**Background**

A builder of machine tools needs an AC servo motor with a built-on encoder to drive ball screws and belt stages. The amplifier, cables and machine castings already exist. The maker is an electric motor works that winds by hand, and dedicated dies must earn their keep at this volume.

**Goals**

- 3.5 kW at 3,000 rpm: 22.6 N m at stall, 11 N m at full speed, 64 N m for one second.
- Position feedback of 5,000 pulses a turn, with index and commutation signals, as RS-422 pairs.
- Bearing life of 15,000 hours at 3,000 rpm with 2,000 N across the middle of the shaft and 1,000 N along it, toward the motor.
- The shaft seal and the encoder can each be changed without opening the motor round its winding.
- 3,000 motors a year.

**Constraints**

- Mounting: 176 mm square flange, four M12 bolts on a 200 mm circle at 45 degrees, tightened from behind; register 114.3 mm (+0/-0.025), 3 mm high. The machine's bore runs on open at that size.
- Shaft: plain, 35 mm (+0.01/0), 79 mm long, for a clamping hub.
- Room: 410 mm behind the mounting face, inside the flange's square, except on the connector side, where 140 mm from the axis is free.
- Mass up to 38 kg; a crane must be able to lift the motor level.
- Amplifier: 200 V class, 36 A continuous, 110 A for one second; 5 V, 0.3 A for the encoder. It has no output for a fan.
- Receptacles: MS3102A24-10P for power, MS3102A22-14P for signals.
- Air up to 40 °C, with oil at the shaft and coolant splash: IP54.
- The machine holds its own axis when power is off.

# The design

**What the loads ask**

The belt pull settles the shaft and bearings; the stall torque settles the active length. I place the front bearing's centre 32.5 mm behind the mounting face and the rear one's at 238 mm. The pull acts 39.5 mm in front of the face, so the front bearing carries 2,000 × 277.5 / 205.5 = 2,700 N, plus about 55 N of rotor weight. The rear one carries at most 700 + 55 = 755 N, when the belt pulls upward.

A 6208 at the front (32.5 kN) lasts (32.5/2.755)³ million turns, or 9,100 hours, which is too short. A 6308 (42.3 kN) lasts 20,100 hours under the pull alone. With the thrust, at C3 clearance, its equivalent load is 0.46 × 2,755 + 1.6 × 1,000 = 2,870 N and its life 17,800 hours. The 6308 locates the shaft. A 6206 floats at the rear under a 120 N wave washer, so heat can lengthen shaft and frame differently.

The shaft is C45, turned and ground. It steps from 35 to 40 mm at 14 mm behind the face, so the bearing never slides over the seal's track. Bending there is 2,000 N × 53.5 mm on a 35 mm section, or 25 MPa. At the sharper circlip groove, 37.5 mm across, it is 23 MPa, or 70 with a notch factor of three; C45 endures some 250.

**Torque from the space available**

A rare-earth rotor would be shorter, but the 410 mm of room doesn't demand it, and those magnets lose coercivity as they heat. Ferrite gains it. I take 16 ferrite arcs, 10 mm thick, as eight poles in two rows, and a core 136 mm long with a 108 mm bore. Stall torque then asks for a shear of 22.6 / (2π × 0.054² × 0.136) = 9 kPa at the bore, which is reasonable for an enclosed motor without a fan.

With 24 slots the rotor would cog 24 times a turn. With 36 slots it cogs 72 times, more weakly, and turning the second magnet row by 2.5 degrees, half a period, cancels most of that. Each 2.9 mm tooth gathers 9.4 mm of the gap at about 0.38 T, so it carries 1.2 T.

The winding has 36 coils of five turns, each turn seven 1.18 mm wires, fed by hand through 2.5 mm slot mouths. Twelve coils in series give 60 turns a phase. I estimate 0.765 N m per ampere cold and 0.63 warm. Stall then takes 22.6 / 0.63 = 36 A, exactly what the amplifier gives. The cold back voltage at full speed is 0.765 × 314 / √3 = 139 V between lines, which leaves the 200 V supply room to push current. With 0.084 ohm a phase when hot, the copper loses 3 × 36² × 0.084 = 330 W.

At 3,000 rpm a 113 g magnet pulls outward with 0.113 × 0.048 × 314² = 535 N. Glue holds it (0.26 MPa, where epoxy bears several even hot), a 0.3 mm glass-fibre band backs the glue, and stainless end rings close the rows. The air gap is 0.8 mm over the band. The rings stand 0.2 mm proud of it, so that they touch first when the rotor enters.

**A body that lets the bolts be reached**

The M12 bolts are tightened from behind, so the body needs a straight hollow behind each one. A cast frame 170 mm long would need 3.6 mm of draft at 1.2 degrees, on a wall of 4.5 mm. An extrusion has no draft and brings the hollows with it, so the frame is 6063 aluminium, sawn and bored.

It is shrunk on the welded stack of 272 stamped laminations with 0.25 mm of grip. At 110 °C aluminium outgrows steel by 11.5 × 10⁻⁶ × 165 × 90 = 0.17 mm, and tolerances take another 0.035 mm. The loosest pair keeps about 0.045 mm over the rear 110 mm of the core. At about 1 MPa that holds some 700 N m, so it needs no pins; the front 26 mm are bored 0.04 mm wider and add little. Both end registers are skimmed true to the core's bore after shrinking.

The front bracket is sand-cast iron. An aluminium one would let its 90 mm bearing seat open by some 0.07 mm in the heat. The rear bracket is die-cast aluminium, because it has many posts, ribs and pads; a steel sleeve gives its floating bearing a hard seat. Four M8 tie bolts, each at 8 kN, clamp the three together. Friction alone holds 4 × 8,000 × 0.15 × 0.0895 = 430 N m against the 64 N m peak. Two dowels clock the parts.

**Changing the seal without freeing the bearing**

One cover holding both seal and bearing would save a piece, but removing it would release the bearing. I give the outer ring its own keeper inside, with four M4 screws. The seal sits in a separate front cover with three M6 screws in blind threads. Thrust toward the motor runs through the shaft's circlip, the bearing and the keeper: 250 N a screw, against about 2,500 N of preload.

**Keeping the encoder's gap**

The code disc runs 0.3 mm from its slit mask, and the detector allows 0.2 to 0.4. A disc on the motor's own shaft would wander. Over the 257 mm from the frame's front to the encoder, aluminium outgrows steel by 11.5 × 10⁻⁶ × 257 × 70 = 0.2 mm. So the encoder gets its own shaft in two preloaded 6001 bearings, and a bellows coupling without backlash joins it to the motor. Its stub has 4 mm to slide in the coupling hub, which absorbs length tolerances. A chosen shim under the disc's hub sets the gap.

The coupling's rear clamp screw is reached through a plugged port in the side of the rear bracket. Once the cover is off, that screw loose and the four flange screws out, the encoder comes away whole. Slots of 30 degrees in its flange trim the commutation angle. A moulded dust ring and the main board shut the disc in.

**Leads and sealing**

The power receptacle stands on a block, with its flange 103 mm above the axis, clear of the 92 mm lifting boss. Leads of 5.5 mm² drop through block and grommet to the rear coil ends, with enough slack to lift the receptacle for soldering. Earth has its own screw in the rear bracket, and a 130 °C switch is laced to the winding. A 14-core harness joins the main board to the signal receptacle, with a loop that lets the cover come off before it is unplugged.

O-rings close the frame's ends and both covers, in fluororubber at the hot frame. Flat gaskets lie round metal lands that limit their squeeze to 20% and carry the earth.

**Order of building**

The coils are laid, wedged and varnished, and the frame is shrunk on. The bearing and keeper go into the front bracket, then the rotor, the circlip and the seal cover. The stator is lowered over the rotor on a fixture that holds the shaft between its centres, because the magnets pull hard sideways. Then come the coupling, rear bracket and tie bolts, the power connector, the encoder and its cover.

**Check against the brief**

- Torque, 22.6 and 64 N m: to be tested. By estimate stall takes the amplifier's full 36 A, with no reserve, and the peak takes 64 / 0.63 = 102 A of its 110 A, before any saturation, which has to be worked out; a shortfall calls for a longer core.
- 3.5 kW: 11 N m × 314 rad/s = 3.45 kW, which reaches the rating only when rounded. The full 3.5 kW takes 11.14 N m, and the motor must be rated for that; to be tested hot.
- Bearing life: met by calculation for fatigue, 17,800 hours against 15,000 under both loads; the grease's life when hot is to be worked out and tested, and if it is short, a high-temperature grease must be ordered.
- Mounting and shaft: met; flange (176 mm), register (114.275 to 114.3 mm) and shaft (35 to 35.01 mm) are drawn to the given sizes.
- Room: met in length, with 370 of 410 mm, and on the connector side, with 127 of 140 mm from the axis. The cable's plug stands higher; the buyer must say whether the 140 mm covers it. Across the flange it is met, with 1 mm to spare on each side from the frame back, and 0.4 mm where the front bracket's drafted skirt meets the flange. The port plug's seat lies 83 mm from the axis, so its 4 mm head ends at 87 mm; a seat 1 mm shallower would put the head flush with the edge at 88 mm, with nothing left for tolerances.
- Mass: met by estimate, 32 to 34 kg of 38. Two M8 eye threads lie diagonally about the centre of mass for a level lift.
- Feedback: 5,000 lines, index and three commutation tracks. The RS-422 drivers aren't in the model yet and must go on the main board; signals to be tested.
- Seal and encoder changes: met; neither loosens a tie bolt.
- Receptacles: met, both of the types asked for.
- Encoder supply, 5 V and 0.3 A: to be added up with those drivers, and tested.
- Holding without power: left to the machine, so there is no brake.
- IP54 and air at 40 °C: to be tested.
- Volume: stamping suits 816,000 laminations a year; die casting is not costed, and needs quotes against sand casting.

Heat is the weak spot. I estimate 124 °C in the winding at stall on a 550 mm steel plate, only 6 K below the switch. The encoder may reach 104 °C when the switch opens, and some of its parts are rated for 105 °C. A poorly conducting mount will need derating, so the buyer must name the mount, and the heat run comes first. Any excess calls for a longer core and encoder parts rated higher.

design.py (build123d, millimetres) builds the pieces and their assembly, and ends with product, the parts list, where each made piece names the folder of its shop programs. Its other words: bodies: what moves as one, the first standing still; joins: how the copies of a body hold; joints: a tree, each at 0 in the pose drawn; cables: drawn only; order: each copy with the way it comes from, and how far; show: about six seconds of the product at work; stands: false if it is held, hung or bolted down; mounted: what a wall, door or bench holds; in_place: wound, tied or threaded where it sits; yearly: how many are made in a year; spec: the ratings, loads, sizes and flows of such a product; drives: what moves each axis; tools: tool points with their payload; tolerances: datums, sizes and fits that matter, by piece. Part 1 of 3:

FILE: design.py
"""AC servo motor, 3.5 kW, 3000 rpm, with a 5000-pulse optical encoder."""
import math

from build123d import *


# Round pieces are built along their own z, with y up. A station (..._AT) is a distance behind the mounting face.

# Mounting flange
FLANGE, FLANGE_T, FLANGE_CORNER_D, FLANGE_EDGE = 176, 16, 230, 0.8
AXIS_HEIGHT = FLANGE / 2
BOLT_CIRCLE, BOLT_HOLE = 200, 13.5  # for M12 bolts into the machine
PILOT_D, PILOT_H = 114.29, 3  # machine-tool register 114.3 +0/-0.025
RECESS_D, RECESS_FLOOR = 104, 7
FLANGE_CAST_T, SPOT_FACE_D = 18, 26  # DIN 974-1 seat for an M12 washer

# Two threads for DIN 580 lifting eyes lie diagonally about the centre of mass, so that the motor hangs level
EYE_THREAD, EYE_DEPTH, EYE_OFFSET, FRONT_EYE_AT = 8, 15, 35, 12
EYE_BOSS_W, EYE_BOSS_H, EYE_CORED = 16, 92, 6  # on the rear bracket

# Eight-sided body, hollowed behind the mounting bolts
BODY, BODY_DIAGONAL, BODY_EDGE_R = 174, 188, 6
HOLLOW_R, HOLLOW_CIRCLE, HOLLOW_BLEND = 20, 215, 3
TIE_CIRCLE, TIE_ANGLE, TIE_THREAD, TIE_L, TIE_HOLE, TIE_DEPTH = 179, 28, 8, 200, 9, 22  # each bolt is tightened to 8 kN
DOWEL_D, DOWEL_L, DOWEL_OUT, DOWEL_HOLE, DOWEL_ANGLE = 4, 10, 4, 4.3, 90 - TIE_ANGLE
FRAME_AT, FRAME_L = 45, 170
FRONT_SPIGOT_D, SPIGOT_L, SPIGOT_PLAY, ROOM_R = 163, 9, 0.08, 77
REAR_REGISTER_D, REAR_REGISTER_L = 166, 12  # both registers are skimmed true to the core's bore once the frame is shrunk on, and drawn so
CORD, GROOVE_W, GROOVE_DEPTH = 2, 2.8, 1.55  # all O-rings, squeezed 20%
PLATE_W, PLATE_L, PLATE_T, PLATE_R = 50, 80, 0.5, 3

# Front bracket inside
SAND_STOCK, SAND_DRAFT = 2.5, 1.2
FRONT_BEARING, FRONT_BEARING_AT = (40, 90, 23), 21  # 6308: bore, outside, width; 20000 hours at 3000 rpm under the rated belt pull
LIP_D, HUB_R, HUB_END = 63, 54, 46
FRONT_RIBS, FRONT_RIB_T, FRONT_RIB_END = 8, 5, 25
KEEPER_D, KEEPER_BORE, KEEPER_T, KEEPER_NOSE = 108, 80, 4.5, 2.5
KEEPER_CIRCLE, KEEPER_DEPTH = 99, 12.5  # four M4 screws of its own, tightened to 2 N m

# Seal cover
COVER_AT, COVER_PLAY = -2, 0.06
COVER_T = RECESS_FLOOR - COVER_AT
BOSS_D, BOSS_H, BOSS_BLEND = 60, 4, 2.5
SEAL, SEAL_SEAT = (35, 52, 7), 7.3  # DIN 3760 A: shaft, outside, width
COVER_BORE, COVER_SPIGOT_D, COVER_SPIGOT_L = 44, 62.6, 3  # the spigot carries a face O-ring, so that the cover draws off freely
COVER_CIRCLE, COVER_THREAD = 85, 6  # tightened to 5 N m
COVER_SCREW_L, COVER_HOLE, COVER_DEPTH = 12, 6.6, 9.5
COUNTERBORE_D, COUNTERBORE_DEPTH, COUNTERBORE_EDGE = 15, 6.5, 0.5
SEAL_WASHER = (6.2, 14, 1.5)

# Stator: 36 slots, 8 poles, two-layer lap winding
CORE_AT, CORE_L, CORE_D, CORE_BORE = 65, 136, 165, 108
CORE_SHRINK = 0.25  # the frame goes on at 150 C; at 110 C the loosest pair keeps 0.045 of grip, which holds over 500 N m
SHEET_T = 0.5
LAMINATIONS = round(CORE_L / SHEET_T)
SLOTS, TOOTH_W, SLOT_MOUTH, SLOT_TOP, SLOT_FLOOR, SLOT_R = 36, 2.9, 2.5, 55, 76.5, 0.8  # the teeth carry 1.2 T; copper fills 41% of a slot
SLOT_PITCH = 360 / SLOTS
WELD_GROOVE_D, KEY_W, KEY_DEPTH = 4, 4.1, 2  # the notch lines the sheets up for welding, and clocks the core in the shrinking fixture
LINER_T = 0.5
LINER_PROUD, WEDGE_W, WEDGE_T, PAPER_T, VARNISH = 3, 5.5, 0.8, 0.25, 0.02
WEDGE_AT = SLOT_TOP + LINER_T + 2 * VARNISH  # the liner's lips cover the tooth tips and lap the wedge: 2.8 of creepage from wire to iron
LAYER_R, LAYER_GAP, SEPARATOR_LEG = 67, 1, 2.5  # room between the layers for separator and phase paper
COIL_SPAN, COIL_STRAIGHT, COIL_SLANT, COIL_KNUCKLE, COIL_SPREAD = 4, 5, 24, 6, 1.3
COIL_END = COIL_STRAIGHT + COIL_SLANT + COIL_KNUCKLE
IN_SLOT = WEDGE_AT + WEDGE_T + VARNISH, SLOT_FLOOR - LINER_T - 2 * VARNISH
COIL_IN, COIL_OUT = 57, 73  # the ends are formed clear of rotor and brackets
COIL_MID = (COIL_IN + COIL_OUT) / 2
LACING_T, LACING_W = 0.4, 4
SWITCH_W, SWITCH_L, SWITCH_T, SWITCH_ANGLE = 7, 16, 3.5, 340
PHASES, JUMPER_D, JUMPER_LIFT, JUMPER_SPACING = "UUvWWuVVw", 3.2, 6.5, 5  # the coils of two poles; small letters are connected in reverse
CROSSOVER_LIFT, LEAD_D, LEAD_LOOP_R = 1.5, 4.4, 70

# Shaft
SHAFT_D, SHAFT_BAND, SHAFT_OUT, SHAFT_EDGE = 35, 0.01, 79, 1  # 35 +0.01/0 for a clamping coupling, ground to the middle of its band
CENTRE_D, CENTRE_GUARD_D, CENTRE_DRILL, CENTRE_DEPTH = 8, 9, 3.2, 7  # 60 degree centre hole with a guard chamfer
FRONT_SEAT_AT = 14  # the step up to the bearing's seat, which spares the seal's track
CLIP_GROOVE, CLIP_SLOT, CLIP_T = 37.5, 1.85, 1.75  # DIN 471 40 x 1.75
FRONT_SHOULDER_D, COLLAR_D, COLLAR_L, REAR_SHOULDER_D = 49, 55, 18, 37
REAR_BEARING, REAR_BEARING_AT, BEARING_GRIP = (30, 62, 16), 230, 0.01  # 6206; the grip takes 0.01 of the C3 clearance of every bearing
STUB_D, STUB_PLAY, STUB_AT = 10, 0.02, REAR_BEARING_AT + REAR_BEARING[2] + 1

# Rotor
AIR_GAP, BAND_T, MAGNET_T, GLUE = 0.8, 0.3, 10, 0.05
MAGNET_R = CORE_BORE / 2 - AIR_GAP - BAND_T
YOKE_R = MAGNET_R - MAGNET_T
POLES, MAGNET_ARC, MAGNET_ROWS, MAGNET_L, SKEW = 8, 41, 2, 67.6, 2.5
YOKE_BORE, YOKE_SHRINK, REGISTER_D, REGISTER_L = 50, 0.06, 64, 3
END_RING_T, END_RING_CIRCLE = 8, 77
END_RING_R, END_RING_EDGE = MAGNET_R + BAND_T + 0.2, 1.5  # the rings stand proud of the band, and lead the rotor into the stator

# Rear bracket, from the frame's rear face
REAR_AT = FRAME_AT + FRAME_L
REAR_SPIGOT_L = REAR_REGISTER_L - 1
DIE_STOCK, DIE_DRAFT, CORE_DRAFT, WALL = 0.6, 1, 2.2, 4
REAR_FLANGE_T, CUP_R, CUP_L = 7, 81.5, 80
SEAT_D, SEAT_H = 112, 7  # spigot of the encoder cover
REAR_HUB_R, REAR_HUB_START, REAR_WEB_BORE = 38, 13, 44
SLEEVE_D, SLEEVE_GRIP, SLEEVE_L, SLEEVE_LIP_D = 68, 0.1, 23, 52  # at 105 C the loosest pair keeps 0.02 of grip
SLEEVE_BORE = REAR_BEARING[1] + 0.04  # closes by 0.035 when pressed in; the bearing still floats
REAR_WAVE, WAVE_PRESS = (52.3, 61.6, 0.7, 2.8), 0.15  # inside, outside, sheet, working height
REAR_RIB_T, REAR_RIB_START, POST_D, COVER_POST_START, ENCODER_POST_START = 3, 68, 9, 63, 74
EARTH_R, EARTH_ANGLE, EARTH_POST_D, EARTH_POST_START, EARTH_THREAD, EARTH_SCREW_L, EARTH_DEPTH = 65, 270, 10, 66, 5, 10, 8.5
PAD_H, PAD_W, LEAD_HOLE, CORED_L = 82, 46, 32, 9.5
PORT_H, PORT_PAD_W, PORT_SEAT_D, PORT_DRILL = 83, 20, 16, 9  # the port through which a key reaches the coupling; its plug's head stays 1 inside the flange's edge
PORT_THREAD, PORT_PITCH, PORT_PLUG_L, PORT_COLLAR = 10, 1, 8, (14, 4)  # plug to DIN 3852 form E
PORT_RING, PORT_GROOVE = (10, 11.9, 1), 0.8  # its captive ring, which seals again after each opening

# Receptacles to MIL-DTL-5015 (MS3102A): flange, hole spacing, thread, rear barrel, screw hole
POWER_SHELL, SIGNAL_SHELL = (44.5, 34.9, 38.1, 34.9, 3.7), (41.3, 31.8, 34.9, 31.8, 3.2)
SHELL_FLANGE_T, SHELL_CORNER_R, SHELL_H, SHELL_REAR, SHELL_PITCH = 3.6, 4, 20.6, 8, 25.4 / 18
POWER_AT, BLOCK_H = 270, 21
BLOCK_BORE, BLOCK_HOLE, CUP_END = 35.3, 3.5, 13
# A metal land inside each gasket takes the screws' pull, limits the squeeze to 20% and carries the earth
GASKET_T, GASKET_WEB, LAND_H = 1.5, 3.05, 1.2
POWER_LAND_R, SIGNAL_LAND_R = (shell[0] / 2 - GASKET_WEB - 0.1 for shell in (POWER_SHELL, SIGNAL_SHELL))
GROMMET_BORE, GROMMET_L, GROMMET_RIM = 29, 7.5, 1.5
CUP_SLEEVE = (4.6, 5.4, 15)  # shrunk over each solder cup and its lead

# Bellows coupling with clamping hubs: free of backlash at any heat, and clamped at any angle and depth
COUPLING_D, COUPLING_L, HUB_L, BELLOWS = 25, 30, 10, (15, 17, 24)  # bellows: bore, root, crest
CLAMP_R, CLAMP_W, CLAMP_SLIT, CLAMP_SEAT, CLAMP_SCREW_L = 8.5, 7, 1, 3.5, 10
CLAMPS_Z = (CLAMP_W / 2, COUPLING_L - CLAMP_W / 2)
END_FLOAT = 4  # the encoder's stub slides in its hub, which takes up the tolerances of the motor's length

# Encoder, from its flange's seat
ENCODER_AT = REAR_AT + CUP_L + SEAT_H
ENCODER_D, ENCODER_T, ENCODER_FLOOR, ENCODER_PILOT_D, ENCODER_PILOT_L = 108, 8, 7, 75, 2.5
ENCODER_CIRCLE, ENCODER_SLOT_ARC = 96, 30
NOSE_D, NOSE_L, ENCODER_LIP_D = 36, 20.5, 23
SMALL_BEARING, INNER_BEARING_AT, OUTER_BEARING_AT = (12, 28, 8), -16, -4  # 6001
SMALL_WAVE = (23, 27.6, 0.3, 1)  # holds the spindle on the circlip
BORE_CLIP_GROOVE, BORE_CLIP_SLOT, BORE_CLIP_T = 29.4, 1.3, 1.2  # DIN 472 28 x 1.2
BORE_CLIP_AT = INNER_BEARING_AT - BORE_CLIP_T
SMALL_COLLAR_D, DISC_SEAT_D, DISC_HUB_PLAY, DISC_HUB_AT, DISC_HUB_D, DISC_HUB_L = 15, 8, 0.03, 8, 22, 7
SHIM = (DISC_SEAT_D, 14, 0.5)  # under the disc's hub; chosen from 0.2 to 0.8 by measuring from the shaft's shoulder to the slit mask
DISC, DISC_AT, TRACK_R, OPTICS_ANGLE = (16, 56, 1), 12, 24, 270
DISC_FLOAT = 0.15  # the tracks are centred to 0.005 on the running spindle before the glue is cured
RING_D, RING_WALL, RING_H, RING_PARTING, RING_PLAY, RING_CIRCLE, RING_POST_D = 80, 1.8, 18, 3, 0.3, 69, 7
LED_D, LED_L, LED_AT, LED_LEADS, LED_HOLE = 4.7, 6, 22, 2.54, 0.7  # TO-46 can
ARRAY, ARRAY_MASK_T = (4.4, 5, 1.8), 0.8  # on TSSOP-14 pads; its slit mask stands 0.3 from the disc
BOARD_T, BOARD_HOLE, SPACER_T = 1.6, 3.2, 0.5
BOARD_AT = ENCODER_FLOOR + RING_H
DETECTOR_R, DETECTOR_ARC, DETECTOR_HOLE_ANGLES, DETECTOR_HOLE_R = (16, 37), (230, 322), (241, 273), 32.5
DETECTOR_HOLE = 3.7  # the board is shifted until its mask lines up with the running disc, and then tightened
RIBBON_R, RIBBON_ANGLE, RIBBON_SLOT, RIBBON_SOCKET_R = 32, 303, (20, 6), 22
HEADER_Y = 22
HARNESS_PLUG, RIBBON_PLUG = (14, 2, 7, 8.5), (14, 1, 4.6, 4.9)  # Molex CLIK-Mate and Pico-Clasp: ways, pitch, socket's width and height
SOCKET_WALL, PLUG_GRIP = 0.5, 2

# Encoder cover, from the rear bracket's back
CAP_AT, MOTOR_L = REAR_AT + CUP_L, 370
CAP_L = MOTOR_L - CAP_AT
CAP_R, CAP_WALL, CAP_EDGE_R, CAP_BORE_L = 59, 3, 6, 8
EAR_CIRCLE, EAR_R, EAR_T = 130, 5.5, 6
CAP_PAD_H, CAP_PAD_W, CAP_SPOT_W, SIGNAL_AT, SIGNAL_HOLE = 58.8, 43, 14, 343, 33

# Small screws
M4_L, M4_HOLE, M4_DEPTH, M3_HOLE = 16, 4.5, 11.2, 3.4
POWER_SCREW_L, BOARD_SCREW_L, SHORT_SCREW_L = 30, 25, 10
TIE_PLATE, TIE_WASHER, SMALL_WASHER = (8.4, 15, 1.6), (8.1, 12.7, 2), (3.1, 6, 1)
M4_WASHER, M3_WASHER = (4.3, 9, 0.8), (3.2, 6, SPACER_T)
EARTH_WASHER, TERMINAL_T, TERMINAL_L, TERMINAL_BARREL = (5.1, 8.8, 1.6), 1, 15, 5.6

UP = (Align.CENTER, Align.CENTER, Align.MIN)
DOWN = (Align.CENTER, Align.CENTER, Align.MAX)


def C(size):
    return "chamfer", size


def R(size):
    return "round", size


def polar(radius, angle):
    return radius * math.cos(math.radians(angle)), radius * math.sin(math.radians(angle))


def ring_of(diameter, count, first):
    return [polar(diameter / 2, first + k * 360 / count) for k in range(count)]


def square_of(spacing):
    return [(x * spacing / 2, y * spacing / 2) for x, y in ((1, 1), (-1, 1), (-1, -1), (1, -1))]


def lean(height, angle=DIE_DRAFT):
    return height * math.tan(math.radians(angle))


def outline(points, plane=Plane.XZ):
    """A closed outline. A point's third entry, C(size) or R(size), chamfers or rounds that corner."""
    with BuildSketch(plane) as sketch:
        with BuildLine():
            Polyline(*[p[:2] for p in points], close=True)
        make_face()
        for x, y, (kind, size) in [p for p in points if len(p) > 2]:
            corner = sketch.vertices().sort_by_distance((x, y, 0))[0]
            (chamfer if kind == "chamfer" else fillet)(corner, size)
    return sketch.sketch


def groove(radius, start, width=GROOVE_W, depth=GROOVE_DEPTH):
    return [(radius + 1, start), (radius - depth, start), (radius - depth, start + width), (radius + 1, start + width)]


def tap_drill(thread):
    return {3: 2.5, 4: 3.3, 5: 4.2, 6: 5, 8: 6.8}[thread]


def blind_hole(diameter, depth, drill=None, drill_depth=None):
    """A hole into -z with the drill's point; a thread is plain at its major diameter."""
    r, deep = (drill or diameter) / 2, drill_depth or depth
    wall = [(diameter / 2, -depth), (r, -depth)] if drill else []
    with BuildPart(mode=Mode.PRIVATE) as hole:
        revolve(outline([(0, 0), (diameter / 2, 0), *wall, (r, -deep), (0, -deep - lean(r, 31))]), Axis.Z)
    return hole.part


def tapped_hole(thread, depth):
    return blind_hole(thread, depth, tap_drill(thread), depth + RUN_OUT[thread])


RUN_OUT = {4: 1.5, 5: 1.5, 6: 1.6, 8: 2.5}  # drilled depth under a blind thread
TIE_POINTS = ring_of(TIE_CIRCLE, 4, TIE_ANGLE)
DOWEL_POINT = polar(TIE_CIRCLE / 2, DOWEL_ANGLE)
COVER_POINTS = ring_of(COVER_CIRCLE, 3, 90)
KEEPER_POINTS = ring_of(KEEPER_CIRCLE, 4, 45)
END_RING_POINTS = ring_of(END_RING_CIRCLE, 4, 45)
ENCODER_POINTS = ring_of(ENCODER_CIRCLE, 4, 45)
EAR_POINTS = ring_of(EAR_CIRCLE, 4, 45)
RING_POINTS = ring_of(RING_CIRCLE, 3, 90)
DETECTOR_POINTS = [polar(DETECTOR_HOLE_R, angle) for angle in DETECTOR_HOLE_ANGLES]
EARTH_POINT = polar(EARTH_R, EARTH_ANGLE)
LED_POINT = polar(TRACK_R, OPTICS_ANGLE)


def body_outline(plane=Plane.XY):
    with BuildSketch(plane) as sketch:
        Rectangle(BODY, BODY)
        Rectangle(BODY_DIAGONAL, BODY_DIAGONAL, rotation=45, mode=Mode.INTERSECT)
        fillet(sketch.vertices(), BODY_EDGE_R)
        with PolarLocations(HOLLOW_CIRCLE / 2, 4, 45):
            Circle(HOLLOW_R, mode=Mode.SUBTRACT)
        fillet([v for v in sketch.vertices() if abs(abs(v.X) - abs(v.Y)) < HOLLOW_R], HOLLOW_BLEND)
    return sketch.sketch


# ---------------------------------------------------------------- Front end

FRONT_FACE = [(FLANGE_CORNER_D / 2 + 10, 0), (PILOT_D / 2, 0), (PILOT_D / 2, -PILOT_H, C(0.4)), (RECESS_D / 2, -PILOT_H)]
COVER_RING_R, COVER_RING_FLOOR = COVER_SPIGOT_D / 2 + GROOVE_W, RECESS_FLOOR + GROOVE_DEPTH
FRONT_RECESS = [(RECESS_D / 2, -PILOT_H, C(0.6)), (RECESS_D / 2, RECESS_FLOOR), (COVER_RING_R, RECESS_FLOOR), (COVER_RING_R, COVER_RING_FLOOR), (LIP_D / 2, COVER_RING_FLOOR)]
FRONT_SEAT = [(FRONT_BEARING[1] / 2, HUB_END, C(0.8)), (FRONT_BEARING[1] / 2, FRONT_BEARING_AT), (LIP_D / 2, FRONT_BEARING_AT)]
FRONT_SPIGOT_R = (FRONT_SPIGOT_D - SPIGOT_PLAY) / 2
FRONT_SPIGOT = [(FRONT_SPIGOT_R, FRAME_AT + SPIGOT_L, C(0.8)), (FRONT_SPIGOT_R, FRAME_AT), (FLANGE_CORNER_D / 2 + 10, FRAME_AT)]
FRONT_GROOVE_AT = FRAME_AT + 3


def front_casting():
    """The front bracket as it leaves the sand, parted at the flange's back."""
    s, top = SAND_STOCK, FRAME_AT + SPIGOT_L + SAND_STOCK
    with BuildPart() as casting:
        with BuildSketch(Plane.XY.offset(FLANGE_CAST_T)):
            Rectangle(FLANGE + 2 * s + 1, FLANGE + 2 * s + 1)
            Circle(FLANGE_CORNER_D / 2 + s + 0.5, mode=Mode.INTERSECT)
        extrude(amount=-FLANGE_CAST_T - s, taper=SAND_DRAFT)
        skirt = offset(body_outline(Plane.XY.offset(FLANGE_CAST_T)), lean(FRAME_AT - FLANGE_CAST_T, SAND_DRAFT), mode=Mode.PRIVATE)
        extrude(skirt, FRAME_AT + s - FLANGE_CAST_T, dir=(0, 0, 1), taper=SAND_DRAFT)
        spigot, pilot = FRONT_SPIGOT_R + s, PILOT_D / 2 + s
        revolve(outline([(0, -PILOT_H - s), (pilot, -PILOT_H - s), (pilot + 1, -s), (spigot + 0.5, -s), (spigot + 0.5, FRAME_AT + s), (spigot, top), (0, top)]), Axis.Z)
        # Room for the coil ends round the bearing hub, the bore, and the cover's recess
        bore, seat, recess = LIP_D / 2 - s, FRONT_BEARING[1] / 2 - s, RECESS_D / 2 - s
        revolve(outline([(0, top), (ROOM_R, top), (ROOM_R - lean(top - FLANGE_CAST_T, 2), FLANGE_CAST_T, R(4)), (HUB_R + 1, FLANGE_CAST_T, R(4)), (HUB_R, HUB_END + s, R(2)),
                         (seat, HUB_END + s), (seat - 1, FRONT_BEARING_AT + s, R(2)), (bore - 0.1, FRONT_BEARING_AT + s), (bore - 0.2, FLANGE_CAST_T), (bore + 0.3, RECESS_FLOOR - s),
                         (recess - 1, RECESS_FLOOR - s, R(3)), (recess, -PILOT_H - s), (0, -PILOT_H - s)]), Axis.Z, mode=Mode.SUBTRACT)
        with BuildSketch(Plane.XY.offset(FLANGE_CAST_T)):
            with PolarLocations((HUB_R + ROOM_R) / 2, FRONT_RIBS):
                Rectangle(ROOM_R - HUB_R + 4, FRONT_RIB_T + 1)
        extrude(amount=FRONT_RIB_END - FLANGE_CAST_T, taper=3)
    return casting.part


def make_front_bracket():
    with BuildPart() as bracket:
        add(front_casting())
        clear = (HUB_R + ROOM_R) / 2
        revolve(outline([*FRONT_FACE[:-1], *FRONT_RECESS, *FRONT_SEAT[::-1], (clear, HUB_END), (clear, FRAME_AT + SPIGOT_L), *FRONT_SPIGOT]), Axis.Z, mode=Mode.INTERSECT)
        revolve(outline(groove(FRONT_SPIGOT_R, FRONT_GROOVE_AT)), Axis.Z, mode=Mode.SUBTRACT)
        with BuildPart(mode=Mode.INTERSECT) as edges:
            with BuildSketch():
                Rectangle(FLANGE, FLANGE)
                Circle(FLANGE_CORNER_D / 2, mode=Mode.INTERSECT)
            extrude(amount=FRAME_AT + SPIGOT_L + 1)
            chamfer(edges.faces().sort_by(Axis.Z)[0].edges(), FLANGE_EDGE)
            Cylinder(PILOT_D / 2 + 1, PILOT_H + 1, align=DOWN)
        with Locations(Plane.XY.offset(FLANGE_T)), PolarLocations(BOLT_CIRCLE / 2, 4, 45):
            Cylinder(BOLT_HOLE / 2, FLANGE_T, align=DOWN, mode=Mode.SUBTRACT)
            Cylinder(SPOT_FACE_D / 2, FRAME_AT, align=UP, mode=Mode.SUBTRACT)
        with Locations(*[Location((x, y, RECESS_FLOOR), (180, 0, 0)) for x, y in COVER_POINTS]):
            add(tapped_hole(COVER_THREAD, COVER_DEPTH), mode=Mode.SUBTRACT)
        with Locations(*[(x, y, HUB_END) for x, y in KEEPER_POINTS]):
            add(tapped_hole(4, KEEPER_DEPTH), mode=Mode.SUBTRACT)
        with Locations(*[(x, y, FRAME_AT) for x, y in TIE_POINTS]):
            add(tapped_hole(TIE_THREAD, TIE_DEPTH), mode=Mode.SUBTRACT)
        with Locations((*DOWEL_POINT, FRAME_AT)):
            add(blind_hole(DOWEL_HOLE, DOWEL_OUT + 0.5), mode=Mode.SUBTRACT)
        with Locations(Location((-EYE_OFFSET, FLANGE / 2, FRONT_EYE_AT), (-90, 0, 0))):
            add(tapped_hole(EYE_THREAD, EYE_DEPTH), mode=Mode.SUBTRACT)
    return bracket.part


COVER_R = (RECESS_D - COVER_PLAY) / 2
COVER_OUTSIDE = [(BOSS_D / 2, -BOSS_H, C(0.3)), (BOSS_D / 2, 0, R(BOSS_BLEND)), (COVER_R, 0, C(0.3)), (COVER_R, COVER_T, C(0.8))]
COVER_END = COVER_T + COVER_SPIGOT_L
COVER_BACK = [(COVER_SPIGOT_D / 2, COVER_END, C(0.6)), (COVER_SPIGOT_D / 2, COVER_T)]
COVER_INSIDE = [(SEAL[1] / 2, -BOSS_H, C(0.4)), (SEAL[1] / 2, SEAL_SEAT - BOSS_H), (COVER_BORE / 2, SEAL_SEAT - BOSS_H), (COVER_BORE / 2, COVER_END)]


def make_seal_cover():
    with BuildPart() as cover:
        revolve(outline([*COVER_OUTSIDE, *COVER_BACK[::-1], *COVER_INSIDE[::-1]]), Axis.Z)
        with Locations(*COVER_POINTS):
            Cylinder(COVER_HOLE / 2, COVER_T, align=UP, mode=Mode.SUBTRACT)
            Cylinder(COUNTERBORE_D / 2, COUNTERBORE_DEPTH, align=UP, mode=Mode.SUBTRACT)
            Cone(COUNTERBORE_D / 2 + COUNTERBORE_EDGE, COUNTERBORE_D / 2 - 1, COUNTERBORE_EDGE + 1, align=UP, mode=Mode.SUBTRACT)
    return cover.part


KEEPER_L, KEEPER_NOSE_R = KEEPER_NOSE + KEEPER_T, FRONT_BEARING[1] / 2 - 0.05
KEEPER_OUTSIDE = [(KEEPER_NOSE_R, 0, C(0.5)), (KEEPER_NOSE_R, KEEPER_NOSE), (KEEPER_D / 2, KEEPER_NOSE, C(0.5)), (KEEPER_D / 2, KEEPER_L)]
KEEPER_INSIDE = [(KEEPER_BORE / 2, 0, C(0.3)), (KEEPER_BORE / 2, KEEPER_L)]


def make_bearing_keeper():
    with BuildPart() as keeper:
        revolve(outline([*KEEPER_OUTSIDE, *KEEPER_INSIDE[::-1]]), Axis.Z)
        with Locations(*KEEPER_POINTS):
            Hole(M4_HOLE / 2)
    return keeper.part


# ---------------------------------------------------------------- Stator

FRAME_STEP = CORE_AT - FRAME_AT
PLUNGED_D, PLUNGED_L = CORE_D + 0.04, 26  # beyond the boring bar's reach the seat is plunged from the front, a little wider so as to leave no ridge
FRAME_SEAT = [(REAR_REGISTER_D / 2, FRAME_L, C(0.8)), (REAR_REGISTER_D / 2, FRAME_L - REAR_REGISTER_L), (CORE_D / 2, FRAME_L - REAR_REGISTER_L - 1.5), (CORE_D / 2, FRAME_STEP + PLUNGED_L)]
FRAME_REGISTER = [(FRONT_SPIGOT_D / 2, 0, C(0.8)), (FRONT_SPIGOT_D / 2, FRAME_STEP)]
CORE_MIDDLE = CORE_AT + CORE_L / 2


def make_frame():
    with BuildPart() as frame:
        extrude(body_outline(), FRAME_L)
        revolve(outline([(BODY, FRAME_L), *FRAME_SEAT, (PLUNGED_D / 2, FRAME_STEP + PLUNGED_L), (PLUNGED_D / 2, FRAME_STEP), *FRAME_REGISTER[::-1], (BODY, 0)]), Axis.Z, mode=Mode.INTERSECT)
        with Locations(*TIE_POINTS):
            Hole(TIE_HOLE / 2)
        with Locations(Location((*DOWEL_POINT, FRAME_L)), Location((*DOWEL_POINT, 0), (180, 0, 0))):
            add(blind_hole(DOWEL_D, DOWEL_L - DOWEL_OUT + 1), mode=Mode.SUBTRACT)
    return frame.part


def slot_half(x, inset=0):
    """Half the width of the slot on +x, between teeth with parallel flanks."""
    flank = math.radians(SLOT_PITCH / 2)
    return x * math.tan(flank) - (TOOTH_W / 2 + inset) / math.cos(flank)


SLOT_SIDE = [(CORE_BORE / 2 - 1, SLOT_MOUTH / 2), (SLOT_TOP, SLOT_MOUTH / 2), (SLOT_TOP, slot_half(SLOT_TOP)), (SLOT_FLOOR, slot_half(SLOT_FLOOR), R(SLOT_R))]
SLOT_OUTLINE = [(x, -y, *corner) for x, y, *corner in SLOT_SIDE] + SLOT_SIDE[::-1]
LAMINATION_D = CORE_D + CORE_SHRINK


def make_lamination():
    with BuildPart() as lamination:
        slot = outline(SLOT_OUTLINE, Plane.XY)
        with BuildSketch():
            Circle(LAMINATION_D / 2)
            Circle(CORE_BORE / 2, mode=Mode.SUBTRACT)
            with PolarLocations(0, SLOTS):
                add(slot, mode=Mode.SUBTRACT)
            with PolarLocations(CORE_D / 2, 4, 45):
                Circle(WELD_GROOVE_D / 2, mode=Mode.SUBTRACT)
            with Locations((0, CORE_D / 2)):
                Rectangle(KEY_W, 2 * KEY_DEPTH, mode=Mode.SUBTRACT)
        extrude(amount=SHEET_T)
    return lamination.part


LINER_L, SEPARATOR_L = CORE_L + 2 * LINER_PROUD, CORE_L + 2 * COIL_STRAIGHT
SEPARATOR_TOP = LAYER_R + LAYER_GAP / 2 - VARNISH - LINER_T


def liner_side(depth):
    """Half of the liner's section from its lip to the floor, at this depth under its outer face."""
    inset = VARNISH + depth
    top, floor = SLOT_TOP + inset, SLOT_FLOOR - inset
    return [(top, SLOT_MOUTH / 2), (top, slot_half(top, inset), R(LINER_T + 0.1 - depth)), (floor, slot_half(floor, inset), R(SLOT_R - inset))]


def separator_side(depth):
    """Half of the separator's section, from its leg's end to the web."""
    top, end, inset = SEPARATOR_TOP + depth, SEPARATOR_TOP + SEPARATOR_LEG, LINER_T + 2 * VARNISH + depth
    return [(end, slot_half(end, inset)), (top, slot_half(top, inset), R(LINER_T + 0.1 - depth))]


def channel(half, length):
    side = half(0)[::-1] + half(LINER_T)
    with BuildPart() as profile:
        extrude(outline([(x, -y, *corner) for x, y, *corner in side[::-1]] + side, Plane.XY), length, dir=(0, 0, 1))
    return profile.part


def make_slot_liner():
    return channel(liner_side, LINER_L)


def make_slot_separator():
    """Caps the lower coil side, and so parts the two phases that share a slot."""
    return channel(separator_side, SEPARATOR_L)


def make_slot_wedge():
    with BuildPart() as wedge:
        Box(LINER_L, WEDGE_W, WEDGE_T, align=UP)
    return wedge.part


def bundle(inner, outer, z, angle, spread, tuck=0):
    """A section through one side of a coil; the lower side is tucked in under the separator's legs."""
    near, far = (spread * slot_half(x, LINER_T + 2 * VARNISH) for x in (inner, outer))
    side = [(inner, near - tuck), (outer - SLOT_R / 2, far - 0.04), (outer, far - SLOT_R / 2)]
    corners = [(x, -y, z) for x, y in side] + [(x, y, z) for x, y in side[::-1]]
    return Face(Wire.make_polygon(corners)).rotate(Axis.Z, angle)


COIL_REACH, SLANT_START = COIL_SPAN * SLOT_PITCH / 2, CORE_L / 2 + COIL_STRAIGHT
KNUCKLE_START = SLANT_START + COIL_SLANT
COIL_PHASES = (SLOTS // len(PHASES) * PHASES).upper()


def make_coil():
    """Five turns of seven 1.18 mm wires: one side at a slot's mouth, the other on the floor four slots on."""
    formed = (COIL_IN, COIL_OUT)
    end = [(SLANT_START, 1, 1, IN_SLOT), (SLANT_START + COIL_SLANT / 2, 0.5, COIL_SPREAD, formed), (KNUCKLE_START, 0, COIL_SPREAD, formed)]
    rows = [(-z, *rest) for z, *rest in end[::-1]] + end

    def layer(inner, outer, way):
        edge = LAYER_R + way * LAYER_GAP / 2
        return (inner, edge) if way < 0 else (edge, outer)

    with BuildPart() as coil:
        for side in (-1, 1):
            extrude(bundle(*formed, side * KNUCKLE_START, 0, COIL_SPREAD + 0.05), COIL_KNUCKLE, dir=(0, 0, side))
        for way, tuck in ((-1, 0), (1, 1.5 * LINER_T)):
            loft([bundle(*layer(*radii, way), z, way * turn * COIL_REACH, spread, tuck) for z, turn, spread, radii in rows], ruled=True)
    return coil.part


def phase_paper(side):
    """The paper in the front (-1) or rear (+1) coil ends: a band between the layers, and a leaf wherever two phases are neighbours."""
    band = SEPARATOR_TOP - VARNISH

    def edge_on(inner, outer, z, angle):
        corners = [(r, y * PAPER_T / 2, side * z) for r, y in ((inner, -1), (outer, -1), (outer, 1), (inner, 1))]
        return Face(Wire.make_polygon(corners)).rotate(Axis.Z, angle)

    with BuildPart(mode=Mode.PRIVATE) as leaf:
        extrude(edge_on(COIL_IN, COIL_OUT, KNUCKLE_START, 0), COIL_KNUCKLE, dir=(0, 0, side))
        for way, radii in ((-1, (COIL_IN, band + PAPER_T / 2)), (1, (band - PAPER_T / 2, COIL_OUT))):
            loft([edge_on(*radii, KNUCKLE_START - turn * COIL_SLANT, way * turn * COIL_REACH) for turn in (1, 0.5, 0)], ruled=True)
    with BuildPart() as paper:
        with BuildSketch(Plane.XY.offset(side * KNUCKLE_START)):
            Circle(band)
            Circle(band - PAPER_T, mode=Mode.SUBTRACT)
        extrude(amount=-side * (KNUCKLE_START - LINER_L / 2 - VARNISH))
        with Locations(*[Rot(0, 0, (k - 0.5) * SLOT_PITCH) for k in range(SLOTS) if COIL_PHASES[k] != COIL_PHASES[k - 1]]):
            add(leaf.part)
    return paper.part


def make_lacing():
    across = COIL_OUT / math.cos(math.pi / SLOTS)
    with BuildPart() as lacing:
        with BuildSketch():
            RegularPolygon(across + LACING_T, SLOTS, rotation=SLOT_PITCH / 2)
            RegularPolygon(across, SLOTS, rotation=SLOT_PITCH / 2, mode=Mode.SUBTRACT)
        extrude(amount=LACING_W / 2, both=True)
    return lacing.part


def make_thermal_switch():
    with BuildPart() as switch:
        Box(SWITCH_W, SWITCH_L, SWITCH_T, align=UP)
        fillet(switch.edges().filter_by(Axis.Y), 1)
    return switch.part


def make_rating_plate():
    with BuildPart() as plate:
        with BuildSketch():
            RectangleRounded(PLATE_W, PLATE_L, PLATE_R)
        extrude(amount=PLATE_T)
    return plate.part


# ---------------------------------------------------------------- Rotor

YOKE_END = CORE_AT + CORE_L + REGISTER_L
COLLAR_AT, SHAFT_END, FRONT_SHOULDER_AT = YOKE_END - COLLAR_L, STUB_AT + HUB_L, FRONT_BEARING_AT + FRONT_BEARING[2]
SHAFT_R, FRONT_SEAT_R = (SHAFT_D + SHAFT_BAND / 2) / 2, (FRONT_BEARING[0] + BEARING_GRIP) / 2
YOKE_SEAT_D, REAR_SEAT_D, STUB_R = YOKE_BORE + YOKE_SHRINK, REAR_BEARING[0] + BEARING_GRIP, (STUB_D - STUB_PLAY) / 2
SHAFT_FRONT = [(SHAFT_R, -SHAFT_OUT, C(SHAFT_EDGE)), (SHAFT_R, FRONT_SEAT_AT, R(1.2)), (FRONT_SEAT_R, FRONT_SEAT_AT, C(0.8)),
               (FRONT_SEAT_R, FRONT_SHOULDER_AT, R(0.8)), (FRONT_SHOULDER_D / 2, FRONT_SHOULDER_AT, C(0.5)), (FRONT_SHOULDER_D / 2, CORE_AT - 7),
               (YOKE_SEAT_D / 2, CORE_AT - REGISTER_L), (YOKE_SEAT_D / 2, COLLAR_AT, R(0.5)), (COLLAR_D / 2, COLLAR_AT, C(0.3))]
SHAFT_REAR = [(STUB_R, SHAFT_END, C(0.5)), (STUB_R, STUB_AT, R(0.5)), (REAR_SEAT_D / 2, STUB_AT, C(0.8)), (REAR_SEAT_D / 2, REAR_BEARING_AT, R(0.8)),
              (REAR_SHOULDER_D / 2, REAR_BEARING_AT, C(0.5)), (REAR_SHOULDER_D / 2, YOKE_END, R(2)), (COLLAR_D / 2, YOKE_END, C(0.5))]
REAR_CENTRE_D, REAR_CENTRE_DRILL, REAR_CENTRE_DEPTH = 4.2, 2, 4


def centre_hole(mouth, drill, depth):
    with BuildPart(mode=Mode.PRIVATE) as hole:
        add(blind_hole(drill, depth))
        Cone(0, mouth / 2, lean(mouth / 2, 60), align=DOWN)
    return hole.part


def make_shaft():
    with BuildPart() as shaft:
        revolve(outline([(0, -SHAFT_OUT), *SHAFT_FRONT, *SHAFT_REAR[::-1], (0, SHAFT_END)]), Axis.Z)
        revolve(outline(groove(FRONT_SEAT_R, FRONT_BEARING_AT - CLIP_SLOT, CLIP_SLOT, FRONT_SEAT_R - CLIP_GROOVE / 2)), Axis.Z, mode=Mode.SUBTRACT)
        with Locations(Location((0, 0, -SHAFT_OUT), (180, 0, 0))):
            add(centre_hole(CENTRE_D, CENTRE_DRILL, CENTRE_DEPTH), mode=Mode.SUBTRACT)
            Cone(0, CENTRE_GUARD_D / 2, lean(CENTRE_GUARD_D / 2, 31), align=DOWN, mode=Mode.SUBTRACT)
        with Locations((0, 0, SHAFT_END)):
            add(centre_hole(REAR_CENTRE_D, REAR_CENTRE_DRILL, REAR_CENTRE_DEPTH), mode=Mode.SUBTRACT)
    return shaft.part


YOKE_L, REGISTER_R = CORE_L + 2 * REGISTER_L, REGISTER_D / 2 - 0.02
YOKE_FRONT = [(REGISTER_R, 0, C(0.5)), (REGISTER_R, REGISTER_L), (YOKE_R, REGISTER_L, C(0.3))]
YOKE_REAR = [(r, YOKE_L - z, *corner) for r, z, *corner in YOKE_FRONT]
YOKE_INSIDE = [(YOKE_BORE / 2, 0, C(0.5)), (YOKE_BORE / 2, YOKE_L - COLLAR_L, C(0.8)), (COLLAR_D / 2 + 0.5, YOKE_L - COLLAR_L), (COLLAR_D / 2 + 0.5, YOKE_L, C(0.5))]


def make_rotor_core():
    with BuildPart() as core:
        revolve(outline([*YOKE_FRONT, *YOKE_REAR[::-1], *YOKE_INSIDE[::-1]]), Axis.Z)
        with Locations(*[Location((x, y, z), (turn, 0, 0)) for x, y in END_RING_POINTS for z, turn in ((REGISTER_L, 180), (YOKE_L - REGISTER_L, 0))]):
            add(tapped_hole(4, M4_DEPTH), mode=Mode.SUBTRACT)
    return core.part


def make_magnet():
    """Glued on in a fixture that spaces the poles and skews the rows."""
    with BuildPart() as magnet:
        revolve(outline([(YOKE_R + GLUE, -MAGNET_L / 2), (MAGNET_R, -MAGNET_L / 2), (MAGNET_R, MAGNET_L / 2), (YOKE_R + GLUE, MAGNET_L / 2)]), Axis.Z, MAGNET_ARC)
    return magnet.part


def ring(bore, outside, height):
    with BuildPart() as plain:
        Cylinder(outside / 2, height, align=UP)
        Hole(bore / 2)
    return plain.part


def make_rotor_band():
    return ring(2 * MAGNET_R, 2 * (MAGNET_R + BAND_T), CORE_L)


END_RING_INSIDE = [(REGISTER_D / 2, 0, C(0.6)), (REGISTER_D / 2, END_RING_T)]


def make_end_ring():
    """Closes the magnet rows; the rotor is balanced by drilling its face."""
    with BuildPart() as end_ring:
        revolve(outline([(END_RING_R, 0), (END_RING_R, END_RING_T, C(END_RING_EDGE)), *END_RING_INSIDE[::-1]]), Axis.Z)
        with Locations(*END_RING_POINTS):
            Hole(M4_HOLE / 2)
    return end_ring.part


# ---------------------------------------------------------------- Rear end

REAR_SPIGOT_R, SEAT_R = (REAR_REGISTER_D - SPIGOT_PLAY) / 2, SEAT_D / 2 - 0.03
REAR_END, REAR_WEB_AT = CUP_L + SEAT_H, REAR_HUB_START + SLEEVE_L
REAR_SPIGOT = [(REAR_SPIGOT_R, -REAR_SPIGOT_L, C(0.8)), (REAR_SPIGOT_R, 0), (BODY, 0)]
REAR_SEAT = [(SLEEVE_D / 2, REAR_HUB_START, C(0.5)), (SLEEVE_D / 2, REAR_WEB_AT), (REAR_WEB_BORE / 2 - 2, REAR_WEB_AT)]
REAR_BACK = [(SEAT_R, REAR_END, C(0.8)), (SEAT_R, CUP_L), (BODY, CUP_L)]
REAR_PILOT = [(ENCODER_PILOT_D / 2, REAR_END, C(0.4)), (ENCODER_PILOT_D / 2, REAR_END - 3), (REAR_WEB_BORE / 2 - 2, REAR_END - 3)]
REAR_GROOVE_AT, SEAT_GROOVE_AT = -3 - GROOVE_W, CUP_L + 1.6
POWER_Z = POWER_AT - REAR_AT
PAD_START = POWER_Z - POWER_SHELL[0] / 2 - 2
REAR_EYE = Location((EYE_OFFSET, EYE_BOSS_H, EYE_BOSS_W / 2), (-90, 0, 0))
PORT_Z = STUB_AT + CLAMPS_Z[1] - REAR_AT
PORT = Location((-PORT_H, CLAMP_R, PORT_Z), (0, -90, 0))


def rear_room():
    """The inside of the rear bracket that the die's front half forms, from the spigot to the web in the hub."""
    s, floor, step = DIE_STOCK, CUP_L - WALL, REAR_END - WALL
    seat = SLEEVE_D / 2 - s
    return [(ROOM_R + 1, -REAR_SPIGOT_L - s), (ROOM_R + 1 - lean(floor + REAR_SPIGOT_L), floor, R(3)), (SEAT_R - WALL, floor, R(2)), (SEAT_R - WALL - 0.5, step, R(1.5)),
            (REAR_HUB_R + lean(step - REAR_HUB_START, 1.2), step, R(1.5)), (REAR_HUB_R, REAR_HUB_START - s), (seat, REAR_HUB_START - s),
            (seat - lean(SLEEVE_L, 2), REAR_WEB_AT - s, R(1)), (REAR_WEB_BORE / 2, REAR_WEB_AT - s)]


def eye_core():
    """The side core that hollows the lifting eye's boss."""
    with BuildPart(mode=Mode.PRIVATE) as pin:
        revolve(outline([(0, -EYE_DEPTH - 2), (EYE_CORED / 2 - lean(EYE_DEPTH, CORE_DRAFT), -EYE_DEPTH - 2), (EYE_CORED / 2, 2), (EYE_CORED / 2, BODY / 4), (0, BODY / 4)]), Axis.Z)
    return pin.part


def rear_casting():
    """The rear bracket as it leaves the die, parted at the flange's front."""
    s = DIE_STOCK
    back = [(REAR_WEB_BORE / 2 + 0.4, REAR_WEB_AT + WALL), (SLEEVE_D / 2, REAR_WEB_AT + WALL, R(1.5)), (SLEEVE_D / 2 + lean(REAR_END - REAR_WEB_AT, 1.5), REAR_END + s),
            (SEAT_R + s, REAR_END + s), (SEAT_R + s + 0.3, CUP_L + s, R(1)), (CUP_R - lean(CUP_L), CUP_L + s, R(4)), (CUP_R, -s),
            (REAR_SPIGOT_R + s + 0.3, -s), (REAR_SPIGOT_R + s, -REAR_SPIGOT_L - s)]
    with BuildPart() as casting:
        extrude(body_outline(Plane.XY.offset(-s)), REAR_FLANGE_T + s, taper=1.5)
        with BuildSketch(Plane.XY.offset(-s)):
            with Locations((0, PAD_H + s + lean(CUP_L) - 10)):
                RectangleRounded(PAD_W + 2 * lean(CUP_L), 20, 2.5)
        extrude(amount=CUP_L + 2 * s, taper=DIE_DRAFT)
        # The lifting eye's boss and the port's pad run back from the flange
        port_end = PORT_Z + PORT_PAD_W / 2
        for end, centre, size in ((EYE_BOSS_W, (EYE_OFFSET, EYE_BOSS_H + s + lean(EYE_BOSS_W) - 15), (EYE_BOSS_W, 30)),
                                  (port_end, (10 - PORT_H - s - lean(port_end), CLAMP_R), (20, PORT_PAD_W + 2 * lean(port_end)))):
            with BuildSketch(Plane.XY.offset(-s)):
                with Locations(centre):
                    RectangleRounded(*size, 2.5)
            extrude(amount=end + s, taper=DIE_DRAFT)
        revolve(outline([(0, -REAR_SPIGOT_L - s), (ROOM_R + 1.5, -REAR_SPIGOT_L - s), (ROOM_R + 1.5 - lean(CUP_L), CUP_L - WALL), (ROOM_R - 3, CUP_L + 1), (0, CUP_L + 1)]), Axis.Z, mode=Mode.SUBTRACT)
        revolve(outline([*rear_room(), *back]), Axis.Z)
        # Ribs and screw posts stand on the rear wall's inside
        for start, end, diameter, points in ((COVER_POST_START, CUP_L - 1, POST_D, EAR_POINTS), (ENCODER_POST_START, REAR_END - 1, POST_D, ENCODER_POINTS), (EARTH_POST_START, CUP_L - 1, EARTH_POST_D, [EARTH_POINT])):
            with Locations(*[(x, y, start) for x, y in points]):
                Cone(diameter / 2, diameter / 2 + lean(end - start, 3), end - start, align=UP)
        for inner, outer, end in ((REAR_HUB_R, SEAT_R - 2, REAR_END - 2), (SEAT_R - 4, ROOM_R + 0.5, CUP_L - 3)):
            with BuildSketch(Plane.XY.offset(end)):
                with PolarLocations((inner + outer) / 2, 4, 45):
                    Rectangle(outer - inner, REAR_RIB_T + 2 * lean(end - REAR_RIB_START, 3))
            extrude(amount=REAR_RIB_START - end, taper=3)
        # The heavy posts are cored for their tap drills
        with Locations(REAR_EYE):
            add(eye_core(), mode=Mode.SUBTRACT)
        with Locations((*EARTH_POINT, EARTH_POST_START)):
            Cone(2, 2 - lean(CORED_L, 3), CORED_L, align=UP, mode=Mode.SUBTRACT)
        with Locations(*[(x, y, REAR_END + s) for x, y in ENCODER_POINTS]):
            Cone(1.6 - lean(CORED_L, CORE_DRAFT), 1.6, CORED_L, align=DOWN, mode=Mode.SUBTRACT)
    return casting.part

def make_rear_bracket():
    with BuildPart() as bracket:
        add(rear_casting())
        clear = (REAR_HUB_R + ROOM_R) / 2
        revolve(outline([*REAR_SPIGOT, *REAR_BACK[::-1], *REAR_PILOT, *REAR_SEAT[::-1], (clear, REAR_HUB_START), (clear, -REAR_SPIGOT_L)]), Axis.Z, mode=Mode.INTERSECT)
        for radius, start in ((REAR_SPIGOT_R, REAR_GROOVE_AT), (SEAT_R, SEAT_GROOVE_AT)):
            revolve(outline(groove(radius, start)), Axis.Z, mode=Mode.SUBTRACT)
        with Locations(*TIE_POINTS):
            Hole(TIE_HOLE / 2)
        with Locations(Location((*DOWEL_POINT, 0), (180, 0, 0))):
            add(blind_hole(DOWEL_HOLE, DOWEL_OUT + 0.5), mode=Mode.SUBTRACT)
        with Locations(*[(x, y, CUP_L) for x, y in EAR_POINTS], *[(x, y, REAR_END) for x, y in ENCODER_POINTS]):
            add(tapped_hole(4, M4_DEPTH), mode=Mode.SUBTRACT)
        with Locations(Location((*EARTH_POINT, EARTH_POST_START), (180, 0, 0))):
            add(tapped_hole(EARTH_THREAD, EARTH_DEPTH), mode=Mode.SUBTRACT)
        with Locations((0, PAD_H, PAD_START)):
            Box(BODY, 10, CUP_L, align=(Align.CENTER, Align.MIN, Align.MIN), mode=Mode.SUBTRACT)
        with Locations(Location((0, PAD_H, POWER_Z), (-90, 0, 0))):
            Hole(LEAD_HOLE / 2, 12)
            with Locations(*square_of(POWER_SHELL[1])):
                Hole(3 / 2, 12)
        with Locations(REAR_EYE):
            Box(2 * EYE_BOSS_W, 2 * EYE_BOSS_W, 5, align=UP, mode=Mode.SUBTRACT)
            add(tapped_hole(EYE_THREAD, EYE_DEPTH), mode=Mode.SUBTRACT)
        with Locations(PORT):
            Cylinder(PORT_SEAT_D / 2, 5, align=UP, mode=Mode.SUBTRACT)
            Cylinder(PORT_THREAD / 2, 12, align=DOWN, mode=Mode.SUBTRACT)
            Cylinder(PORT_DRILL / 2, PORT_H - COUPLING_D, align=DOWN, mode=Mode.SUBTRACT)
    return bracket.part


SLEEVE_FLOOR = REAR_BEARING_AT + REAR_BEARING[2] + REAR_WAVE[3] - REAR_AT - REAR_HUB_START
SLEEVE_OUTSIDE = [((SLEEVE_D + SLEEVE_GRIP) / 2, 0, C(0.3)), ((SLEEVE_D + SLEEVE_GRIP) / 2, SLEEVE_L, C(0.8))]
SLEEVE_INSIDE = [(SLEEVE_BORE / 2, 0, C(0.8)), (SLEEVE_BORE / 2, SLEEVE_FLOOR), (SLEEVE_LIP_D / 2, SLEEVE_FLOOR), (SLEEVE_LIP_D / 2, SLEEVE_L)]


def make_bearing_sleeve():
    with BuildPart() as sleeve:
        revolve(outline([*SLEEVE_OUTSIDE, *SLEEVE_INSIDE[::-1]]), Axis.Z)
    return sleeve.part


def block_casting():
    side, height = POWER_SHELL[0] + 2 * lean(BLOCK_H + DIE_STOCK), BLOCK_H + 2 * DIE_STOCK
    with BuildPart() as casting:
        with BuildSketch(Plane.XY.offset(-DIE_STOCK)):
            RectangleRounded(side, side, SHELL_CORNER_R + 0.5)
        extrude(amount=height, taper=DIE_DRAFT)
        for diameter, points in ((BLOCK_BORE, [(0, 0)]), (BLOCK_HOLE, square_of(POWER_SHELL[1]))):
            with Locations(*[(x, y, -DIE_STOCK) for x, y in points]):
                Cone(diameter / 2 + lean(height, CORE_DRAFT), diameter / 2, height, align=UP, mode=Mode.SUBTRACT)
    return casting.part


def make_connector_block():
    with BuildPart() as block:
        add(block_casting())
        foot = [(0, 0), (POWER_LAND_R, 0), (POWER_LAND_R, LAND_H), (BODY, LAND_H)]
        revolve(outline([*foot, *[(r, BLOCK_H - z) for r, z in foot[::-1]]]), Axis.Z, mode=Mode.INTERSECT)
    return block.part


def gasket(shell):
    side, spacing = shell[:2]
    with BuildPart() as sheet:
        with BuildSketch():
            RectangleRounded(side, side, SHELL_CORNER_R)
            Circle(side / 2 - GASKET_WEB, mode=Mode.SUBTRACT)
            with Locations(*square_of(spacing)):
                Circle(M3_HOLE / 2, mode=Mode.SUBTRACT)
        extrude(amount=GASKET_T)
    return sheet.part


def make_power_gasket():
    return gasket(POWER_SHELL)


def make_signal_gasket():
    return gasket(SIGNAL_SHELL)


# ---------------------------------------------------------------- Encoder

ENCODER_PILOT_R, ENCODER_LIP_AT = (ENCODER_PILOT_D - SPIGOT_PLAY) / 2, OUTER_BEARING_AT + SMALL_BEARING[2] + SMALL_WAVE[3]
HOUSING_OUTSIDE = [(NOSE_D / 2, -NOSE_L, C(0.5)), (NOSE_D / 2, -ENCODER_PILOT_L, R(2)), (ENCODER_PILOT_R, -ENCODER_PILOT_L, C(0.4)), (ENCODER_PILOT_R, 0), (ENCODER_D / 2, 0, C(0.3)), (ENCODER_D / 2, ENCODER_T)]
HOUSING_BORE = [(SMALL_BEARING[1] / 2, -NOSE_L, C(0.5)), (SMALL_BEARING[1] / 2, ENCODER_LIP_AT), (ENCODER_LIP_D / 2, ENCODER_LIP_AT)]
HOUSING_RECESS = [((RING_D + RING_PLAY) / 2, ENCODER_T, C(0.3)), ((RING_D + RING_PLAY) / 2, ENCODER_FLOOR), (ENCODER_LIP_D / 2, ENCODER_FLOOR)]


def make_encoder_housing():
    with BuildPart() as housing:
        revolve(outline([*HOUSING_OUTSIDE, *HOUSING_RECESS, *HOUSING_BORE[::-1]]), Axis.Z)
        with Locations((0, 0, BORE_CLIP_AT)):
            Cylinder(BORE_CLIP_GROOVE / 2, BORE_CLIP_SLOT, align=UP, mode=Mode.SUBTRACT)
        # The coupling is clamped with the U track's edge set roughly on the locked rotor; the slots trim the rest, 60 electrical degrees each way
        with BuildSketch():
            with PolarLocations(0, 4):
                SlotArc(Edge.make_circle(ENCODER_CIRCLE / 2, start_angle=45 - ENCODER_SLOT_ARC / 2, end_angle=45 + ENCODER_SLOT_ARC / 2), M4_HOLE)
        extrude(amount=ENCODER_T, mode=Mode.SUBTRACT)
        with Locations(*RING_POINTS, *DETECTOR_POINTS):
            Hole(3 / 2)
    return housing.part


SMALL_SEAT_R, DISC_SEAT_R = (SMALL_BEARING[0] + BEARING_GRIP) / 2, (DISC_SEAT_D - DISC_HUB_PLAY) / 2
COUPLING_END, SHIM_AT = STUB_AT + COUPLING_L - ENCODER_AT, DISC_HUB_AT - SHIM[2]
SMALL_STUB_AT = COUPLING_END + END_FLOAT
SMALL_SHAFT_FRONT = [(STUB_R, COUPLING_END - HUB_L, C(0.8)), (STUB_R, SMALL_STUB_AT), (SMALL_SEAT_R, SMALL_STUB_AT, C(0.3)),
                     (SMALL_SEAT_R, INNER_BEARING_AT + SMALL_BEARING[2]), (SMALL_COLLAR_D / 2, INNER_BEARING_AT + SMALL_BEARING[2])]
SMALL_SHAFT_REAR = [(DISC_SEAT_R, DISC_HUB_AT + DISC_HUB_L, C(0.5)), (DISC_SEAT_R, SHIM_AT), (SMALL_SEAT_R, SHIM_AT, C(0.4)),
                    (SMALL_SEAT_R, OUTER_BEARING_AT), (SMALL_COLLAR_D / 2, OUTER_BEARING_AT)]


def make_encoder_shaft():
    with BuildPart() as shaft:
        revolve(outline([(0, COUPLING_END - HUB_L), *SMALL_SHAFT_FRONT, *SMALL_SHAFT_REAR[::-1], (0, DISC_HUB_AT + DISC_HUB_L)]), Axis.Z)
    return shaft.part


DISC_HUB_OUTSIDE = [(DISC[0] / 2 - DISC_FLOAT, DISC_HUB_L, C(0.3)), (DISC[0] / 2 - DISC_FLOAT, DISC_AT - DISC_HUB_AT), (DISC_HUB_D / 2, DISC_AT - DISC_HUB_AT), (DISC_HUB_D / 2, 0)]


def make_disc_hub():
    with BuildPart() as hub:
        revolve(outline([*DISC_HUB_OUTSIDE, (DISC_SEAT_D / 2, 0, C(0.4)), (DISC_SEAT_D / 2, DISC_HUB_L)]), Axis.Z)
    return hub.part


def make_code_disc():
    with BuildPart() as disc:
        revolve(outline([(DISC[0] / 2, 0, C(0.2)), (DISC[1] / 2, 0), (DISC[1] / 2, DISC[2]), (DISC[0] / 2, DISC[2])]), Axis.Z)
    return disc.part


LED_SEAT, ARM_W = LED_AT - ENCODER_FLOOR, LED_D + 2 * RING_WALL


def make_dust_ring():
    """Shuts the disc in between housing and main board, and holds the light source over the tracks."""
    outer, inner, taper = RING_D / 2, RING_D / 2 - RING_WALL, lean(RING_H, 0.6)
    with BuildPart() as dust_ring:
        revolve(outline([(outer - lean(RING_PARTING), 0), (outer, RING_PARTING), (outer - taper, RING_H), (inner - 2 * taper, RING_H), (inner, 0)]), Axis.Z)
        with Locations(*RING_POINTS):
            Cone(RING_POST_D / 2, RING_POST_D / 2 + taper, RING_H, align=UP)
        with BuildSketch(Plane.XY.offset(RING_H)):
            with PolarLocations(inner - 0.3, 3, 90):
                Rectangle(2, RING_POST_D / 2 + 2 * taper)
        extrude(amount=-RING_H, taper=0.6)
        with BuildSketch(Plane.XY.offset(RING_H)):
            with PolarLocations((TRACK_R + inner + 0.5) / 2, 1, OPTICS_ANGLE):
                Rectangle(inner + 0.5 - TRACK_R, ARM_W - 1)
        extrude(amount=-RING_WALL, taper=1)
        with Locations((*LED_POINT, RING_H)):
            Cone(ARM_W / 2 - taper, ARM_W / 2, RING_H - LED_SEAT + LED_D, align=DOWN)
            CounterBoreHole(LED_D / 2 + 0.15, LED_D / 2 + 0.6, RING_H - LED_SEAT)
        with Locations(*RING_POINTS):
            Cone(M3_HOLE / 2 + taper, M3_HOLE / 2, RING_H, align=UP, mode=Mode.SUBTRACT)
    return dust_ring.part


def make_light_source():
    with BuildPart() as led:
        Cylinder(LED_D / 2, LED_L, align=DOWN)
        fillet(led.edges().filter_by(GeomType.CIRCLE).sort_by(Axis.Z)[0], LED_D / 2 - 0.2)
        Cylinder(LED_D / 2 + 0.4, 1, align=UP)
        with GridLocations(LED_LEADS, 0, 2, 1):
            Cylinder(0.225, BOARD_AT + BOARD_T + 1 - LED_AT, align=UP)
    return led.part


def make_photodiode_array():
    width, length, height = ARRAY
    with BuildPart() as array:
        Box(width, length, height, align=UP)
        with Locations((0, 0, height)):
            Box(width - 0.4, length - 0.4, ARRAY_MASK_T, align=UP)
        with GridLocations(width + 0.9, 0.65, 2, 7):
            Box(1.1, 0.25, 0.25, align=UP)
    return array.part
